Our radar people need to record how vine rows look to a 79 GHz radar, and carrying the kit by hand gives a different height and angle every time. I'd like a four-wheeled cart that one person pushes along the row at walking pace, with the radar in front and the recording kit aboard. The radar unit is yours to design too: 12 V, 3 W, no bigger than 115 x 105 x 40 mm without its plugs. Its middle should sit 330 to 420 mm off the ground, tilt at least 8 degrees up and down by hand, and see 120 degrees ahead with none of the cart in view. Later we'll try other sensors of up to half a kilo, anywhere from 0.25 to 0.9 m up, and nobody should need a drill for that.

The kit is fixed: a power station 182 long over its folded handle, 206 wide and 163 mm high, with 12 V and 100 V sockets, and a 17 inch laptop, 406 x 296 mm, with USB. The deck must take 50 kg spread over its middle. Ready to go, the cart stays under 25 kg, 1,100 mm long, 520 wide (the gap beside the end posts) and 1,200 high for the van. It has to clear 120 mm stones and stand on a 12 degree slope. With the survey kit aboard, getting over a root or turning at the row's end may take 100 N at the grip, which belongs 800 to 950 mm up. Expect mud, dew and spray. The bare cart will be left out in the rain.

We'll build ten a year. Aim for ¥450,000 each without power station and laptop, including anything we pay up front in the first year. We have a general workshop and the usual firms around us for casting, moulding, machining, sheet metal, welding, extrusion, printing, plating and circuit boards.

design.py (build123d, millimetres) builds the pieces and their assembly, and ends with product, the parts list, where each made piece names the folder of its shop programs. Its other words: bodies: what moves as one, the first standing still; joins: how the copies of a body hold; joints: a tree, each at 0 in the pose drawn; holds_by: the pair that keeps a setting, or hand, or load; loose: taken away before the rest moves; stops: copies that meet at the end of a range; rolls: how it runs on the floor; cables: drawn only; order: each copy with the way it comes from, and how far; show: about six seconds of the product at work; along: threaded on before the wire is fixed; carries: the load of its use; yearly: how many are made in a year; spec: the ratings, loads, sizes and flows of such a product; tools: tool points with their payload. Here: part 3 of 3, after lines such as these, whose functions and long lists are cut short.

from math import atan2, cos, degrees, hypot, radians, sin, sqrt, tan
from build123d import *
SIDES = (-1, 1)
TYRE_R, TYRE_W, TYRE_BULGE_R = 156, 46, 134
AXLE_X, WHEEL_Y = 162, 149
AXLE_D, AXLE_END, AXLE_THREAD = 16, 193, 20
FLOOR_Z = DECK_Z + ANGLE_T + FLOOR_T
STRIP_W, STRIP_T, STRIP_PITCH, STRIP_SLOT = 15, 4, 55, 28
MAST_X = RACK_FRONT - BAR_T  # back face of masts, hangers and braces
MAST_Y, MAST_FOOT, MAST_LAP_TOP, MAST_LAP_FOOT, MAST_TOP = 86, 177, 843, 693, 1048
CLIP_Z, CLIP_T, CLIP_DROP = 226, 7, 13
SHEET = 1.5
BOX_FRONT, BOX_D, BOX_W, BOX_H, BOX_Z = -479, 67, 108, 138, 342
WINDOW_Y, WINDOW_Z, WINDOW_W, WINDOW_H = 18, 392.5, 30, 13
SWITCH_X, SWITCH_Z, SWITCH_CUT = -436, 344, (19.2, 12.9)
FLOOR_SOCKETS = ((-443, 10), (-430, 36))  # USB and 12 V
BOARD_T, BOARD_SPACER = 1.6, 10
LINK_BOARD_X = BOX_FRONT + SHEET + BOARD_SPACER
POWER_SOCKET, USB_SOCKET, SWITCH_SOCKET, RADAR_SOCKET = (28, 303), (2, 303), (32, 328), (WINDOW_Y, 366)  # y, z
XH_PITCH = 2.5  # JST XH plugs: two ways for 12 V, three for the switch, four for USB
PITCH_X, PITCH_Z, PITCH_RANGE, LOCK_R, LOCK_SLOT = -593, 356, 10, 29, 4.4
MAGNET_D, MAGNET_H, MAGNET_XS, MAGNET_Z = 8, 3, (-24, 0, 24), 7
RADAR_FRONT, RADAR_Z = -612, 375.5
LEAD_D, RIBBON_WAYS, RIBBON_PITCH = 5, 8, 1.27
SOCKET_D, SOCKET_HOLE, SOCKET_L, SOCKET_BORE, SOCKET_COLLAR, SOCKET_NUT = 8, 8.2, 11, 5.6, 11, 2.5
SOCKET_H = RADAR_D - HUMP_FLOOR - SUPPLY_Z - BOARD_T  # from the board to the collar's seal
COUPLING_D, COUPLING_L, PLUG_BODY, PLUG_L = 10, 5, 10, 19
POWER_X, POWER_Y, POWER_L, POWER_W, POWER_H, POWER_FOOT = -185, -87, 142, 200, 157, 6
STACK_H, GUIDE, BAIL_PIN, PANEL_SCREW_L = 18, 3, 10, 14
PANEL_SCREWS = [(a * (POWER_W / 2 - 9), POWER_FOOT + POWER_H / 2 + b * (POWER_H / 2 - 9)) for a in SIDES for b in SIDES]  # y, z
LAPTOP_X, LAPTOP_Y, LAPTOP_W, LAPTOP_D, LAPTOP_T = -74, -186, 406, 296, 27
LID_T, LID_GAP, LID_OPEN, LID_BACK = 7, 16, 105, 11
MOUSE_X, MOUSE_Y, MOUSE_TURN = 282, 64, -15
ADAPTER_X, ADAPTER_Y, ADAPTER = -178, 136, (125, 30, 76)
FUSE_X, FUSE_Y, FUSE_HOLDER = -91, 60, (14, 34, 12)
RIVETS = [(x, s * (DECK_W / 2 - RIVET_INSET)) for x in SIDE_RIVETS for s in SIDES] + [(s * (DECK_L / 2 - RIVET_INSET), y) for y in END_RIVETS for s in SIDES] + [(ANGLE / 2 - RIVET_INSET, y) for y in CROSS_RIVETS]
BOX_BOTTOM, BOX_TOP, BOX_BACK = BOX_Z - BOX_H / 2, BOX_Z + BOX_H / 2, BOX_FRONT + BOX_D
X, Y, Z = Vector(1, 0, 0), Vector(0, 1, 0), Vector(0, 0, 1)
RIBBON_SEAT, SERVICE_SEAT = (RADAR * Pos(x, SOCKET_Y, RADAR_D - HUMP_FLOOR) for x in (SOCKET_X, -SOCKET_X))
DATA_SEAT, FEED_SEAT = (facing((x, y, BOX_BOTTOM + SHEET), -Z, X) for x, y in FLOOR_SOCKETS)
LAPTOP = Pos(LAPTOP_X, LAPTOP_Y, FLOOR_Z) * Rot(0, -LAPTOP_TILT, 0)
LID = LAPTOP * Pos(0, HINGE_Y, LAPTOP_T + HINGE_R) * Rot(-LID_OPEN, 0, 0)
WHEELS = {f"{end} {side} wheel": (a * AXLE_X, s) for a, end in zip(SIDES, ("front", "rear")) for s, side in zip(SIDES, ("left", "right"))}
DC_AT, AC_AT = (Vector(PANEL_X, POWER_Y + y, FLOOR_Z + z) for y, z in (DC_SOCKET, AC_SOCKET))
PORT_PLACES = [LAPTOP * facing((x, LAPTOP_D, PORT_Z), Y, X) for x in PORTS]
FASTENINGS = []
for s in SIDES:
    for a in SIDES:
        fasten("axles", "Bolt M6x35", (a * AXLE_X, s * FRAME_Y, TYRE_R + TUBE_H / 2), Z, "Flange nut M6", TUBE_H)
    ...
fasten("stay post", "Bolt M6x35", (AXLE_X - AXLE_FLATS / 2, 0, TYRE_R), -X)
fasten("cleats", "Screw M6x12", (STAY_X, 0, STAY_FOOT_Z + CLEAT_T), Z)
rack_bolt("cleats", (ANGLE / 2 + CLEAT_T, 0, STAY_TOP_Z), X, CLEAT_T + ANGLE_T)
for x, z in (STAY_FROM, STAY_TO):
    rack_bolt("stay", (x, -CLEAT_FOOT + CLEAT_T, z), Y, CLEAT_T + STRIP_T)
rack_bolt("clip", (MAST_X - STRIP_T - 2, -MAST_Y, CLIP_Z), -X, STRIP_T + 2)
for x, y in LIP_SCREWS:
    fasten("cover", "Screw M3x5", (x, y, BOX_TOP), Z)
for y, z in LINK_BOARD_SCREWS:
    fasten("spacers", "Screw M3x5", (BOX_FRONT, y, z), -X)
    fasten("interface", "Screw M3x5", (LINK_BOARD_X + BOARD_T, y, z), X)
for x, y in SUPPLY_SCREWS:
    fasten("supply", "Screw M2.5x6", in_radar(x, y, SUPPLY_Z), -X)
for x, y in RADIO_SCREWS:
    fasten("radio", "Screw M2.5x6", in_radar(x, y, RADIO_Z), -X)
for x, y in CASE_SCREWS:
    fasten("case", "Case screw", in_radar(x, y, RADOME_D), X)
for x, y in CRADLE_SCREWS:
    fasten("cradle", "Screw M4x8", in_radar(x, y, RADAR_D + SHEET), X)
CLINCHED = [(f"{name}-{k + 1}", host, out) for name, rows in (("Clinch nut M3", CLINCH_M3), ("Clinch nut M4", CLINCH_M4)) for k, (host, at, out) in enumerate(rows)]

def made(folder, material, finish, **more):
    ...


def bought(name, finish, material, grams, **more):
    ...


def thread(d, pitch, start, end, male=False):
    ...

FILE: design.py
def copies(name, count, first=1):
    return [f"{name}-{k}" for k in range(first, first + count)]


def put(names, way=None, travel=30, **more):
    step = {"put": [names] if isinstance(names, str) else names, **more}
    return {**step, "from": list(way), "travel": travel} if way is not None else step


def fastener_names():
    """Stage, name and way in of every screw and nut."""
    count, rows = {}, []
    for stage, screw, nut_name, at, out, grip in FASTENINGS:
        for name, way in ((screw, out), (nut_name, -out)):
            if name:
                count[name] = count.get(name, 0) + 1
                rows.append((stage, f"{name}-{count[name]}", way, name == nut_name))
    return rows


FASTENERS = fastener_names()


def by_way(rows, travel):
    ways = {}
    for name, way in rows:
        ways.setdefault(tuple(round(v) for v in way), []).append(name)
    return [put(names, way, travel) for way, names in ways.items()]


def screwed(stage, travel=18):
    """Steps that put in the screws of a stage, then their nuts."""
    rows = [row for row in FASTENERS if row[0] == stage]
    return by_way([(name, way) for _, name, way, is_nut in rows if not is_nut], travel) + by_way([(name, way) for _, name, way, is_nut in rows if is_nut], 13)


def clinched(piece):
    return by_way([(name, out) for name, host, out in CLINCHED if host == piece], 6)


def wheel_steps(k, s):
    out = Y * s
    rings = [f"{part} ring-{n}" for part in ("Inner", "Outer") for n in (2 * k - 1, 2 * k)]
    return [put([f"Wheel centre-{k}", f"Tyre-{k}", f"Bearing spacer-{k}", *rings], out, 90), put(f"Hub washer-{k}", out), put(f"Hub nut-{k}", out)]


def both(name, travel=40, way=Y):
    """The left copy comes from the left, the right one from the right."""
    return [put(f"{name}-{k}", way * s, travel) for k, s in zip((1, 2), SIDES)]


def cable(d, finish, *runs):
    """runs: (body, points); at each inner point the cable heads midway between the way in and the way out."""
    points = [(body, Vector(p)) for body, some in runs for p in some]
    ahead = lambda k: (points[min(k + 1, len(points) - 1)][1] - points[k][1]).normalized() + (points[k][1] - points[max(k - 1, 0)][1]).normalized() if 0 < k < len(points) - 1 else points[min(k + 1, len(points) - 1)][1] - points[max(k - 1, 0)][1]
    return {"d": d, "finish": finish, "through": [[body, [round(v, 2) for v in p], [round(v, 3) for v in ahead(k).normalized()]] for k, (body, p) in enumerate(points)]}


def coil(x, y, z, rx, ry, start, turns, rise, sway):
    """Spare cable, laid in loops that rise and sway."""
    angles = [radians(start + 60 * k) for k in range(int(6 * turns) + 1)]
    return [(x + rx * cos(a), y + ry * sin(a), z + rise * k / 6 + sway * sin(a + k / 5)) for k, a in enumerate(angles)]


def at_port(k, *reaches):
    return [(PORT_PLACES[k] * Pos(0, 0, z)).position for z in reaches]


def at_socket(socket, dy=0, height=8):
    return (LINK_BOARD_X + BOARD_T + height, socket[0] + dy, socket[1])


def at_seat(seat, *reaches):
    """Points on a socket's axis, from the end of its plug outward."""
    return [(seat * Pos(0, 0, SOCKET_L + PLUG_L + z)).position for z in reaches]


def pigtail(floor_socket, socket, d, colour, dy=0):
    """From the back of a socket in the box's floor to its plug on the interface board."""
    (x, y), z = floor_socket, BOX_BOTTOM + SHEET + SOCKET_H
    return cable(d, colour, ("frame", [(x, y + dy, z), (x, y + dy, z + 7), at_socket(socket, dy, 15), at_socket(socket, dy)]))


def ribbon_core(k):
    """One core of the ribbon, which sags and twists between radar and box, and turns down to its socket inside."""
    across = (k - (RIBBON_WAYS - 1) / 2) * RIBBON_PITCH
    lay = lambda rows: [Vector(p) + Vector(0, cos(radians(twist)), sin(radians(twist))) * across for p, twist in rows]
    loop_x, loop_r = LINK_BOARD_X + 25, (WINDOW_Z - RADAR_SOCKET[1]) / 2
    outside = [((-531, 12, 383), 40), ((-507, 16, 390), 35), ((BOX_FRONT - 7, WINDOW_Y, WINDOW_Z), 0)]
    inside = [(BOX_FRONT + 8, WINDOW_Y, WINDOW_Z), (loop_x, WINDOW_Y, WINDOW_Z), (loop_x + loop_r, WINDOW_Y, WINDOW_Z - loop_r), (loop_x, *RADAR_SOCKET), at_socket(RADAR_SOCKET)]
    return cable(RIBBON_PITCH, "#3d8be0 plastic", ("radar", lay((p, 0) for p in at_seat(RIBBON_SEAT, 0, 5))), ("frame", lay(outside + [(p, 0) for p in inside])))


def m8_socket(poles, tail):
    return bought(f"sealed M8 panel socket, {poles} poles, rear mounting, {tail}", "chrome", "brass", 5, threads=[thread(SOCKET_D, 1, 0, SOCKET_L, True)])


def m8_plug(poles, finish):
    return bought(f"moulded M8 screw-lock plug, {poles} poles", finish, "TPU", 5, threads=[thread(SOCKET_D, 1, -COUPLING_L, 0)])


ALU, TUBE, STEEL, BLACK = "aluminium 5052-H32", "aluminium 6061-T4", "mild steel S235", "black paint"
STATION, COMPUTER = "portable power station 434 Wh, 12 V 10 A and 100 V 120 W, with cell protection and thermistor", "laptop 17 inch with friction hinge"
WHEEL = "12 inch puncture-proof cart wheel: polyurethane tyre of 0.4 g/cm3 on a moulded centre, with two sealed 6201 ball bearings and their spacer"
LEVEL_NAME, TAPE_NAME = "dial inclinometer with magnetic base", "roll of cloth tape 50 mm x 25 m"
STATION_PARTS = ["Power station shell-1", "Power station back-1", "Power station panel-1", "Power station bail-1", "Cell block-1", "Power station boards-1", "Inverter heat sink-1", "Inverter fan-1", *copies("Power station screw", 4)]
LID_PARTS = ["Laptop lid-1", "Laptop screen-1", "Laptop hinge-1"]
RADAR_PARTS = [f"{name}-1" for name in ("Radome", "Absorber", "Radio board", "Radar chip", "Thermal pad", "Gasket", "Supply board", "Radar back", "Breather", "Cradle",
                                        "Stack header", "Stack socket", "Ribbon socket", "Service socket", "Ribbon plug", "Service plug")] + copies("Socket nut", 2)
RADAR_PARTS += [name for stage, name, *_ in FASTENERS if stage in ("supply", "radio", "case", "cradle", "pitch")] + [name for name, host, out in CLINCHED if host == "Cradle-1"]
LAPTOP_ALONG, LAPTOP_UP = LAPTOP.x_axis.direction, LAPTOP.z_axis.direction
FUSE_IN, FUSE_OUT = (Vector(FUSE_X, FUSE_Y + s * FUSE_HOLDER[1] / 2, FLOOR_Z + FUSE_HOLDER[2] / 2) for s in SIDES)

CLIP_AT = (MAST_X - STRIP_T - CLIP_T / 2, -MAST_Y, CLIP_Z - CLIP_DROP)
ADAPTER_END, ADAPTER_Z = ADAPTER_X + ADAPTER[0] / 2, FLOOR_Z + ADAPTER[2] / 2

product = {
    "name": "Vineyard radar survey cart",
    "yearly": 10,
    "pieces": {
        "Side frame": made("side_frame", TUBE, "aluminium"),
        "Tie bar": made("tie_bar", TUBE, "aluminium"),
        "Axle bush": made("axle_bush", TUBE, "aluminium"),
        "Foot bar": made("foot_bar", TUBE, "aluminium"),
        "Axle": made("axle", "steel C45", "zinc steel", threads=[thread(12, 1.75, s * AXLE_END, s * (AXLE_END - AXLE_THREAD), True) for s in SIDES]),
        "Wheel centre": bought(WHEEL, "#f0c414 plastic", "PP", 350),
        "Tyre": bought(WHEEL, "black rubber", "rubber", 615),
        "Inner ring": bought(WHEEL, "steel", "steel", 12),
        "Outer ring": bought(WHEEL, "blackened steel", "steel", 25),
        "Bearing spacer": bought(WHEEL, "zinc steel", "steel", 30),
        "Hub washer": {"bought": "ISO7089 M12"},
        "Hub nut": {"bought": "ISO7040 M12"},
        "Deck side left": made("deck_side_left", "aluminium 6063-T6", "aluminium"),
        "Deck side right": made("deck_side_right", "aluminium 6063-T6", "aluminium"),
        "Deck end": made("deck_end", "aluminium 6063-T6", "aluminium"),
        "Cross member": made("cross_member", "aluminium 6063-T6", "aluminium"),
        "Joint plate": made("joint_plate", "aluminium 6063-T6", "aluminium"),
        "Deck floor": made("deck_floor", ALU, "aluminium"),
        "Rivet": {"bought": "RIVET 4x6", "material": "aluminium", "finish": "aluminium"},
        "Leg plug": made("leg_plug", "aluminium 6061-T6", "aluminium"),
        "Deck washer": bought("DIN 7349 heavy washer M5", "zinc steel", "steel", 2.4),
        "Stay post": made("stay_post", STEEL, "zinc steel"),
        "Stay cleat": made("stay_cleat", "stainless steel 304", "stainless steel"),
        "Stay": made("stay", STEEL, "zinc steel"),
        "Handle": made("handle", TUBE, "aluminium"),
        "Handle insert": made("handle_insert", "aluminium 6061-T6", "aluminium"),
        "Grip": bought("foam grip tube 24 x 4.5, 520 long", "black rubber", "foam", 35),
        "End plug": bought("soft tube plug for 25 x 3", "black rubber", "TPE", 3),
        "Isolator": made("isolator", ALU, "aluminium"),
        "Base rail": made("base_rail", STEEL, BLACK),
        "Upper rail": made("upper_rail", STEEL, BLACK),
        "Rear corner": made("rear_corner", STEEL, BLACK),
        "Short post": made("short_post", STEEL, BLACK),
        "Cross bar": made("cross_bar", STEEL, BLACK),
        "Lower mast": made("lower_mast", STEEL, BLACK),
        "Upper mast": made("upper_mast", STEEL, BLACK),
        "Top bar": made("top_bar", STEEL, BLACK),
        "Hanger": made("hanger", STEEL, BLACK),
        "Brace": made("brace", STEEL, "brass"),  # yellow passivated zinc
        "Brace tab": made("brace_tab", STEEL, "zinc steel"),
        "Mast wrap": bought("aluminium foil tape 22 wide", "aluminium", "aluminium", 3),
        "Cable clip": bought("P-clip for 4 mm cable", "grey plastic", "PA6", 1),
        "Head box": made("head_box", ALU, "aluminium"),
        "Head cover": made("head_cover", ALU, "aluminium"),
        "Head link": made("head_link", "stainless steel 304", "stainless steel"),
        "Board spacer": bought("hexagon spacer M3 x 10, tapped through", "zinc steel", "steel", 1.5, threads=[thread(3, 0.5, 0, BOARD_SPACER)]),
        "Interface board": made("interface_board", "FR4", "green plastic"),
        "Switch": {"bought": "SWITCH rocker"},
        "Window grommet": bought("open rubber edge grommet for a 30 x 13 cut-out", "black rubber", "rubber EPDM", 1),
        "Data socket": m8_socket(4, "with leads"),
        "Feed socket": m8_socket(3, "with leads, 4 A"),
        "Data plug": m8_plug(4, "light grey plastic"),
        "Feed plug": m8_plug(3, "black plastic"),
        "Socket nut": bought("lock nut M8 x 1 for a panel socket", "chrome", "brass", 1, threads=[thread(SOCKET_D, 1, 0, SOCKET_NUT)]),
        "Tray bracket": made("tray_bracket", "galvanised steel DX51D", "zinc steel"),
        "Tray": made("tray", "galvanised steel DX51D", "zinc steel"),
        "Yoke": made("yoke", STEEL, BLACK),
        "Inclinometer": bought(LEVEL_NAME, "black plastic", "ABS", 70),
        "Magnet": {"bought": "MAGNET 8x3"},
        "Dial": bought(LEVEL_NAME, "grey plastic", "ABS", 3),
        "Needle": bought(LEVEL_NAME, "#f09a1a plastic", "ABS", 1),
        "Radome": made("radome", "PA12", "white plastic"),
        "Absorber": made("absorber", "rubber EPDM", "black rubber"),  # carbon-loaded absorber sheet
        "Radio board": made("radio_board", "FR4", "green plastic"),
        "Radar chip": bought("IWR1843 radar transceiver, 76 to 81 GHz, 161-ball BGA, 2 W", "black plastic", "epoxy", 0.4),
        "Stack header": bought("shrouded board-to-board header, 2 x 7 at 2 mm, 2 A a contact", "black plastic", "PA6", 0.8),
        "Stack socket": bought("board-to-board socket, 2 x 7 at 2 mm, 2 A a contact", "black plastic", "PA6", 0.5),
        "Thermal pad": bought("silicone thermal pad 13 x 13 x 3", "#7fa6c9 plastic", "silicone", 1.2),
        "Gasket": made("gasket", "foam", "black rubber"),  # closed-cell silicone sponge
        "Supply board": made("supply_board", "FR4", "green plastic"),
        "Radar back": made("radar_back", "aluminium 6061-T6", "black paint"),
        "Ribbon socket": m8_socket(RIBBON_WAYS, "with solder pins"),
        "Service socket": m8_socket(6, "with solder pins"),
        "Ribbon plug": m8_plug(RIBBON_WAYS, "#3d8be0 plastic"),
        "Service plug": m8_plug(6, "white plastic"),
        "Breather": bought("self-adhesive vent membrane 7 mm on polyester fleece", "white plastic", "PET", 0.1),
        "Cradle": made("cradle", ALU, "black paint"),
        "Power station shell": bought(STATION, "#e2e2de paint", "aluminium", 680, threads=[
            {"male": False, "d": 3, "pitch": 0.5, "from": [POWER_L / 2, y, z], "to": [POWER_L / 2 - PANEL_SCREW_L, y, z]} for y, z in PANEL_SCREWS]),
        "Power station screw": bought(STATION, "blackened steel", "steel", 1, threads=[thread(3, 0.5, 0, -PANEL_SCREW_L, True)]),
        "Power station back": bought(STATION, "black plastic", "ABS", 130),
        "Power station panel": bought(STATION, "black plastic", "ABS", 190),
        "Power station bail": bought(STATION, "#e2e2de paint", "aluminium", 110),
        "Cell block": bought(STATION, "#a066b4 plastic", "steel", 2150),
        "Power station boards": bought(STATION, "green plastic", "FR4", 740),
        "Inverter heat sink": bought(STATION, "aluminium", "aluminium", 160),
        "Inverter fan": bought(STATION, "black plastic", "ABS", 20),
        "Power station strap": bought("flexible rubber-coated polyester band 20 mm wide with cam buckle", "black rubber", "rubber", 45),
        "Barrel plug": bought("angled barrel plug 5.5 x 2.1, 12 V 5 A", "black plastic", "PVC", 6),
        "Fuse holder": bought("splash-proof in-line holder with a 2 A mini blade fuse", "black plastic", "PVC", 10),
        "Mains plug": bought("angled two-pin plug of the adapter's cord", "black plastic", "PVC", 15),
        "Tape roll": bought(TAPE_NAME, "#4cc872 plastic", "HDPE", 130, prop=True),
        "Tape core": bought(TAPE_NAME, "white plastic", "card", 20, prop=True),
        "Adapter": bought("laptop adapter 100 V to 19.5 V, 90 W, double insulated", "black plastic", "PC", 480),
        "Chock": bought("rubber wheel chock 80 x 50 x 45 with cord", "black rubber", "rubber", 145),
        "Laptop base": bought(COMPUTER, "#202124 plastic", "ABS", 1600),
        "Laptop deck": bought(COMPUTER, "white plastic", "ABS", 330),
        "Laptop lid": bought(COMPUTER, "#b9bcc0 paint", "aluminium", 300),
        "Laptop screen": bought(COMPUTER, "black plastic", "glass", 350),
        "Laptop hinge": bought(COMPUTER, "#303236 plastic", "ABS", 50),
        "USB plug": bought("moulded USB A plug", "black plastic", "PVC", 6),  # the white lead's holds a 3.3 V serial bridge
        "Adapter plug": bought("barrel plug 7.4 x 5 of the adapter's lead", "black plastic", "PVC", 8),
        "Memory stick": bought("USB memory stick", "black plastic", "ABS", 10),
        "Mouse": bought("cordless mouse", "#1c1c1e plastic", "ABS", 90, prop=True),
        "Clinch nut M3": {"bought": "CLINCH M3"},
        "Clinch nut M4": {"bought": "CLINCH M4"},
        "Bolt M6x35": {"bought": "ISO4017 M6x35"},
        **{f"Screw {size}": {"bought": f"ISO7380 {size}", "finish": "blackened steel"} for size in ("M6x20", "M6x16", "M6x12")},  # black zinc plate
        **{f"Screw {size}": {"bought": f"ISO7380 {size}", "finish": "zinc steel"} for size in ("M5x16", "M5x12", "M4x10", "M4x8", "M4x6")},
        "Pivot screw": {"bought": "ISO7380 M4x6", "finish": "zinc steel"},
        "Lock screw": {"bought": "ISO7380 M4x6", "finish": "zinc steel"},
        "Screw M3x5": {"bought": "ISO7045 M3x5"},
        "Screw M2.5x6": {"bought": "ISO7045 M2.5x6"},
        "Case screw": {"bought": "TAPPING 2.2x9.5"},
        "Flange nut M6": bought("DIN 6923 serrated flange nut M6", "zinc steel", "steel", 3.2, threads=[thread(6, 1, 0, 6)]),
        "Dome nut M6": {"bought": "DIN1587 M6", "finish": "chrome"},
        "Lock nut M5": {"bought": "ISO7040 M5"},
        "Lock nut M4": {"bought": "ISO10511 M4"},
    },
    "bodies": {
        "frame": ["Side frame-1"],
        **{name: [f"Wheel centre-{k}", f"Tyre-{k}", *copies("Outer ring", 2, 2 * k - 1)] for k, name in enumerate(WHEELS, 1)},
        "radar": RADAR_PARTS,
        "lid": LID_PARTS,
        "mouse": ["Mouse-1"],
    },
    "joins": [
        *[[f"Tie bar-{k}", f"Side frame-{k}", "weld"] for k in (1, 2)],  # TIG
        *[[f"Axle bush-{n}", f"Side frame-{(n + 1) // 2}", "weld"] for n in range(1, 5)],
        *[["Foot bar-1", frame, "weld"] for frame in copies("Side frame", 2)],
        *[[side, other, "weld"] for side in ("Deck side left-1", "Deck side right-1") for other in ("Deck end-1", "Deck end-2", "Cross member-1")],
        *[[f"Joint plate-{k}", other, "weld"] for k, side in ((1, "Deck side left-1"), (2, "Deck side right-1")) for other in (side, "Cross member-1")],
        *[[name, "Handle-1", "glue"] for name in copies("Handle insert", 2)],  # epoxy
        *[[name, "Handle-1", "press"] for name in ("Grip-1", *copies("End plug", 2))],
        *[[name, host, "press"] for name, host, out in CLINCHED],
        ["Mast wrap-1", "Upper mast-1", "glue"],
        ["Switch-1", "Head box-1", "snap"],
        ["Window grommet-1", "Head box-1", "press"],
        *[[name, host, join] for name in copies("Magnet", len(MAGNET_XS)) for host, join in (("Inclinometer-1", "glue"), ("Tray-1", "magnet"))],
        ["Laptop screen-1", "Laptop lid-1", "glue"],  # by foam tape
        ["Power station bail-1", "Power station shell-1", "press"],
        ["Inverter heat sink-1", "Power station boards-1", "solder"],
        ["Inverter fan-1", "Power station boards-1", "glue"],
        ["Absorber-1", "Radome-1", "glue"],
        ["Breather-1", "Radar back-1", "glue"],
        *[[name, "Radio board-1", "solder"] for name in ("Radar chip-1", "Stack header-1")],
        *[[name, "Supply board-1", "solder"] for name in ("Stack socket-1", "Ribbon socket-1", "Service socket-1")],
        *[[name, "Deck floor-1", "rests"] for name in ("Power station shell-1", "Adapter-1", "Fuse holder-1", "Laptop base-1", *copies("Chock", 2))],
        ["Power station strap-1", "Power station shell-1", "rests"],
        ["Laptop base-1", "Deck end-2", "rests"],
        ["Tape roll-1", "Power station shell-1", "rests"],
        *[[name, "Power station panel-1", "press"] for name in ("Barrel plug-1", "Mains plug-1")],  # all plugs are held by their sockets' springs
        *[[name, "Laptop base-1", "press"] for name in ("Memory stick-1", "Adapter plug-1", *copies("USB plug", 2))],
    ],
    "joints": [
        *[{"name": name, "type": "hinge", "on": "frame", "moves": name, "at": [x, s * WHEEL_Y, TYRE_R], "axis": [0, 1, 0]} for name, (x, s) in WHEELS.items()],
        {"name": "radar pitch", "type": "hinge", "on": "frame", "moves": "radar", "at": [PITCH_X, 0, PITCH_Z], "axis": [0, 1, 0], "range": [-PITCH_RANGE, PITCH_RANGE], "holds_by": ["Lock screw-1", "Yoke-1"]},  # all four screws are eased to set it, and all four hold
        # The mouse only lies on the palm rest, and is taken off before the lid shuts
        {"name": "mouse", "type": "slide", "on": "frame", "moves": "mouse", "at": list((LAPTOP * Pos(MOUSE_X, MOUSE_Y, LAPTOP_T)).position), "axis": list(LAPTOP_UP), "range": [0, LAPTOP_D], "loose": True},
        # The lid's own hinge opens to 135 degrees; on the cart it meets the handle first, at 116
        {"name": "lid", "type": "hinge", "on": "frame", "moves": "lid", "at": list((LID * Pos(LAPTOP_W / 2, 0, 0)).position), "axis": list(LAPTOP_ALONG), "range": [-LID_BACK, LID_OPEN], "holds_by": ["Laptop hinge-1", "Laptop base-1"]},
    ],
    "stops": [
        *[{"joint": "radar pitch", "at": s * PITCH_RANGE, "between": ["Lock screw-1", "Yoke-1"]} for s in SIDES],
        {"joint": "lid", "at": LID_OPEN, "between": ["Laptop lid-1", "Laptop deck-1"]},
        {"joint": "lid", "at": -LID_BACK, "between": ["Laptop lid-1", "Handle-1"]},
    ],
    "rolls": {"along": [-1, 0, 0], "wheels": [[name, f"Tyre-{k}"] for k, name in enumerate(WHEELS, 1)]},
    "tools": [{"on": "Radome-1", "at": [RADAR_FRONT, 0, RADAR_Z], "payload_kg": 0}],
    "carries": [{"on": ["Deck floor-1"], "newtons": 490}],
    # Rails. No axis is driven, so there are no motors, brakes, encoders or stop button.
    #   12 V, 0.3 A: power station socket (10 A) - 2 A fuse, 0.1 m from the plug - black lead - feed socket - interface board J1 - rocker switch (J3) - J4 - blue ribbon - supply board J1
    #   3.3 V, 30 mA: regulator on the interface board - RS-485 transceiver and USB bridge; J2 - data socket - grey lead - laptop
    #   3.3 V, 0.8 A: step-down converter on the supply board - J3 - board-to-board pair - radio board J1 - flash and the radar chip's ports
    #   1.2, 1.3 and 1.8 V, 2 A each at most: three filtered step-down converters on the radio board - the radar chip's core, radio and analogue stages
    #   100 V AC, 1 A: power station outlet (1.2 A, isolated) - cord - adapter; 19.5 V, 4.6 A: adapter - laptop
    #   Radar data: two RS-485 pairs in the blue ribbon; the chip sends 256 points every 100 ms, 0.41 of 0.92 Mbit/s. Service port: buffer on the supply board - J2 - white USB serial lead - laptop
    #   The RS-485 pairs have a TVS array at both ends, the USB pair and the service lines one at their socket
    # The small keyed plugs on the interface board, no two alike, are left out
    "cables": [
        cable(4, "black rubber", ("frame", [DC_AT + (8, 16, 0), DC_AT + (8, 26, 0), (-96, 14, 394), (-93, 15, 370), FUSE_IN - Y * 10, FUSE_IN])),
        cable(4, "black rubber", ("frame", [FUSE_OUT, FUSE_OUT + Y * 10, (-112, 104, 366), *coil(-195, 68, 392, 85, 42, 60, 2.4, 7, 6), (-296, 40, 392), (-318, 8, 358), (-343, -40, 296), (-350, -75, 255), (-364, -104, 222), (-388, -112, 213),
                                            Vector(CLIP_AT) - Y * 8, Vector(CLIP_AT) + Y * 8, (-432, -50, 186), (-470, -12, 184), (-484, 20, 196), (-452, 36, 208), *at_seat(FEED_SEAT, 12, 0)])),
        *[pigtail(FLOOR_SOCKETS[1], POWER_SOCKET, 1.5, colour, s * XH_PITCH / 2) for s, colour in zip(SIDES, ("red plastic", "black plastic"))],
        *[cable(1.5, "red plastic", ("frame", [(SWITCH_X + s * 3.5, BOX_W / 2 - 17.1, SWITCH_Z), (SWITCH_X + s * 3.5, BOX_W / 2 - 24, SWITCH_Z), (SWITCH_X + s * 3.5, 22 - s * 2, SWITCH_Z - 9), at_socket(SWITCH_SOCKET, s * XH_PITCH - 2, 19), at_socket(SWITCH_SOCKET, s * XH_PITCH)])) for s in SIDES],
        cable(6, "light grey plastic", ("frame", [*at_seat(DATA_SEAT, 0, 8), (-450, -22, 212), (-455, -81, 202), (-455, -151, 217), (-450, -206, 266), (-445, -220, 324), (-440, -198, 366), (-435, -146, 395), (-430, -70, 416), (-428, -5, 422), (-425, 50, 421), (-416, 96, 416),
                                                  (-385, 116, 413), (-320, 110, 410), (-250, 100, 420), (-190, 105, 442), (-150, 150, 440), (-100, 178, 400), (-62, 176, 366), *at_port(0, 44, 26)])),
        pigtail(FLOOR_SOCKETS[0], USB_SOCKET, 2.5, "light grey plastic"),
        *[ribbon_core(k) for k in range(RIBBON_WAYS)],
        cable(LEAD_D, "white plastic", ("radar", at_seat(SERVICE_SEAT, 0, 6)),
              ("frame", [(-526, 5, 404), (-500, 37, 405), (-480, 80, 412), (-466, 110, 426), (-440, 121, 432), (-381, 119, 434), (-310, 140, 425), (-230, 176, 415), (-130, 188, 398), (-62, 190, 378), (-30, 176, 362), *at_port(1, 44, 26)])),
        cable(6, "black rubber", ("frame", [AC_AT + (8, 15, 0), AC_AT + (8, 70, 0), (-112, 45, 440), *coil(-200, 112, 428, 92, 72, 10, 2.3, 3, 3), (-290, 150, 402), (-280, ADAPTER_Y, ADAPTER_Z + 3), (ADAPTER_END - ADAPTER[0] - 14, ADAPTER_Y, ADAPTER_Z), (ADAPTER_END - ADAPTER[0], ADAPTER_Y, ADAPTER_Z)])),
        cable(5, "black rubber", ("frame", [(ADAPTER_END, ADAPTER_Y, ADAPTER_Z), (ADAPTER_END + 8, ADAPTER_Y, ADAPTER_Z), (-92, 158, 382), *coil(-200, 112, 382, 104, 74, 60, 2.95, 9, 4), (-110, 196, 405), (-40, 194, 385), (0, 178, 366), *at_port(2, 44, 26)])),
    ],
    "order": [
        put("Side frame-1"), put("Tie bar-1", Z, 80), put(copies("Axle bush", 2), -Y, 50), put("Foot bar-1", Y, 30),
        {"group": "right frame", "steps": [put("Side frame-2"), put("Tie bar-2", Z, 80), put(copies("Axle bush", 2, 3), Y, 50)]}, put("@right frame", Y, 40),
        put(copies("Axle", 2), -Y, 320), *screwed("axles", 40),
        put("Stay post-1", X, 20), *screwed("stay post", 40),
        put(copies("Leg plug", 4), Z, 50), *screwed("legs"),
        {"group": "deck", "steps": [
            put("Deck side left-1"), put(["Deck end-1", "Deck end-2", "Cross member-1"], Y, 40), put("Deck side right-1", Y, 40),
            put(copies("Joint plate", 2), -Z, 20),
            put("Deck floor-1", Z, 40), put(copies("Rivet", len(RIVETS)), Z, 12)]},
        put("@deck", Z, 60), put(copies("Deck washer", 8), Z, 10), *screwed("plugs"),
        put("Stay cleat-1", Z, 20), put("Stay cleat-2", X, 20), *screwed("cleats"), put("Stay-1", -Y, 20), *screwed("stay"),
        *[step for k, (x, s) in enumerate(WHEELS.values(), 1) for step in wheel_steps(k, s)],
        {"group": "handle", "steps": [put("Handle-1"), put("Grip-1", along="Handle-1"), put(copies("Handle insert", 2), -X, 110), put(copies("End plug", 2), -X, 20)]},
        put("@handle", X, 260), *screwed("handle", 40),
        *[put(copies("Isolator", 3, first), Y * s, 10) for first, s in zip((1, 4), SIDES)],
        *both("Base rail"), *screwed("rails"), put(copies("Short post", 2), Z, 40), *screwed("posts"),
        put("Cross bar-1", -X), *screwed("base bar"), *both("Upper rail"), *screwed("upper rails"),
        put(copies("Rear corner", 2), Z, 40), *screwed("corners"), put(["Cross bar-2", "Cross bar-3"], Z, 40), *screwed("upper bars"),
        put(copies("Lower mast", 2) + copies("Hanger", 2), -X), *screwed("lower masts"), put(copies("Upper mast", 2), -X), *screwed("upper masts"),
        put("Top bar-1", X), *screwed("top bar"), put(copies("Brace", 2), -X), put(copies("Brace tab", 2), X), *screwed("braces"),
        put("Mast wrap-1", in_place="wound"), put("Cable clip-1", -X), *screwed("clip"),
        {"group": "head", "steps": [
            put("Head box-1"), *clinched("Head box-1"), put(copies("Board spacer", 4), X, 70), *screwed("spacers", 8),
            put("Interface board-1", X, 60), *screwed("interface", 8), put("Switch-1", Y, 25), put("Window grommet-1", -X, 6),
            put(["Data socket-1", "Feed socket-1"], Z, 15), put(copies("Socket nut", 2, 3), -Z, 12),
            {"group": "tray bracket", "steps": [put("Tray bracket-1"), *clinched("Tray bracket-1")]},
            put("@tray bracket", -X), *screwed("bracket", 8), put("Tray-1", -X, 40), *screwed("tray", 8),
            *[put(copies("Head link", 2, first), Y * s, 10) for first, s in zip((1, 3), SIDES)], *screwed("links", 8),
            put("Yoke-1", Z, 40), *screwed("yoke", 10)]},
        put("@head", -X, 60), *screwed("head"),
        {"group": "radar", "steps": [
            {"group": "supply", "steps": [put("Supply board-1"), put("Stack socket-1", -X, 5), put(["Ribbon socket-1", "Service socket-1"], X, 5)]},
            put("Radar back-1"), put("Breather-1", X, 5), put("@supply", -X, 30), put(copies("Socket nut", 2), X, 12), *screwed("supply", 10),
            put("Thermal pad-1", -X, 5), put("Gasket-1", -X, 10),
            {"group": "radio", "steps": [put("Radio board-1"), put("Radar chip-1", -X, 5), put("Stack header-1", X, 5)]}, put("@radio", -X, 15), *screwed("radio", 10),
            {"group": "radome", "steps": [put("Radome-1"), put("Absorber-1", X, 15)]}, put("@radome", -X, 20), *screwed("case", 12),
            {"group": "cradle", "steps": [put("Cradle-1"), *clinched("Cradle-1")]}, put("@cradle", X, 25), *screwed("cradle", 10)]},
        put("@radar", -X, 40), *screwed("pitch", 8), put(["Ribbon plug-1", "Service plug-1"], X, 10), put(["Data plug-1", "Feed plug-1"], -Z, 10),
        put("Head cover-1", Z, 150), *screwed("cover", 8),
        {"group": "inclinometer", "steps": [put(["Inclinometer-1", "Dial-1", "Needle-1"]), put(copies("Magnet", len(MAGNET_XS)), -Z, 6)]}, put("@inclinometer", Z, 90),
        put(STATION_PARTS, Z, 60), put("Power station strap-1", in_place="wound"), put(["Barrel plug-1", "Mains plug-1"], X, 20), put(["Adapter-1", "Fuse holder-1"], Z, 60),
        {"group": "laptop", "steps": [put(["Laptop base-1", "Laptop deck-1", *LID_PARTS]), put(["Adapter plug-1", *copies("USB plug", 2)], Y, 15), put("Memory stick-1", LAPTOP_ALONG, 15)]},
        put("@laptop", path=[[0, 0, 35], [420, 0, 0]]),
        put(copies("Chock", 2), Z), put("Mouse-1", LAPTOP_UP), put(["Tape roll-1", "Tape core-1"], Z),
    ],
    "show": [
        {"move": {"radar pitch": -PITCH_RANGE}, "seconds": 0.6},
        {"move": {"radar pitch": PITCH_RANGE}, "seconds": 0.9},
        {"move": {"radar pitch": 0, "lid": 45}, "seconds": 0.9},
        {"move": {"lid": 0}, "seconds": 0.8},
        {"move": {"roll": 1000}, "seconds": 3},
    ],
    "spec": {
        "grams": 23600,
        "size": [990, 458, MAST_TOP],
        "volts": 12, "watts": 3,
        "loads": [{"on": "Handle-1", "newtons": 100, "way": [0, 0, -1]}, {"on": "Handle-1", "newtons": 75, "way": [1, 0, 0]}, {"on": "Foot bar-1", "newtons": 300, "way": [0, 0, -1]}],
    },
}
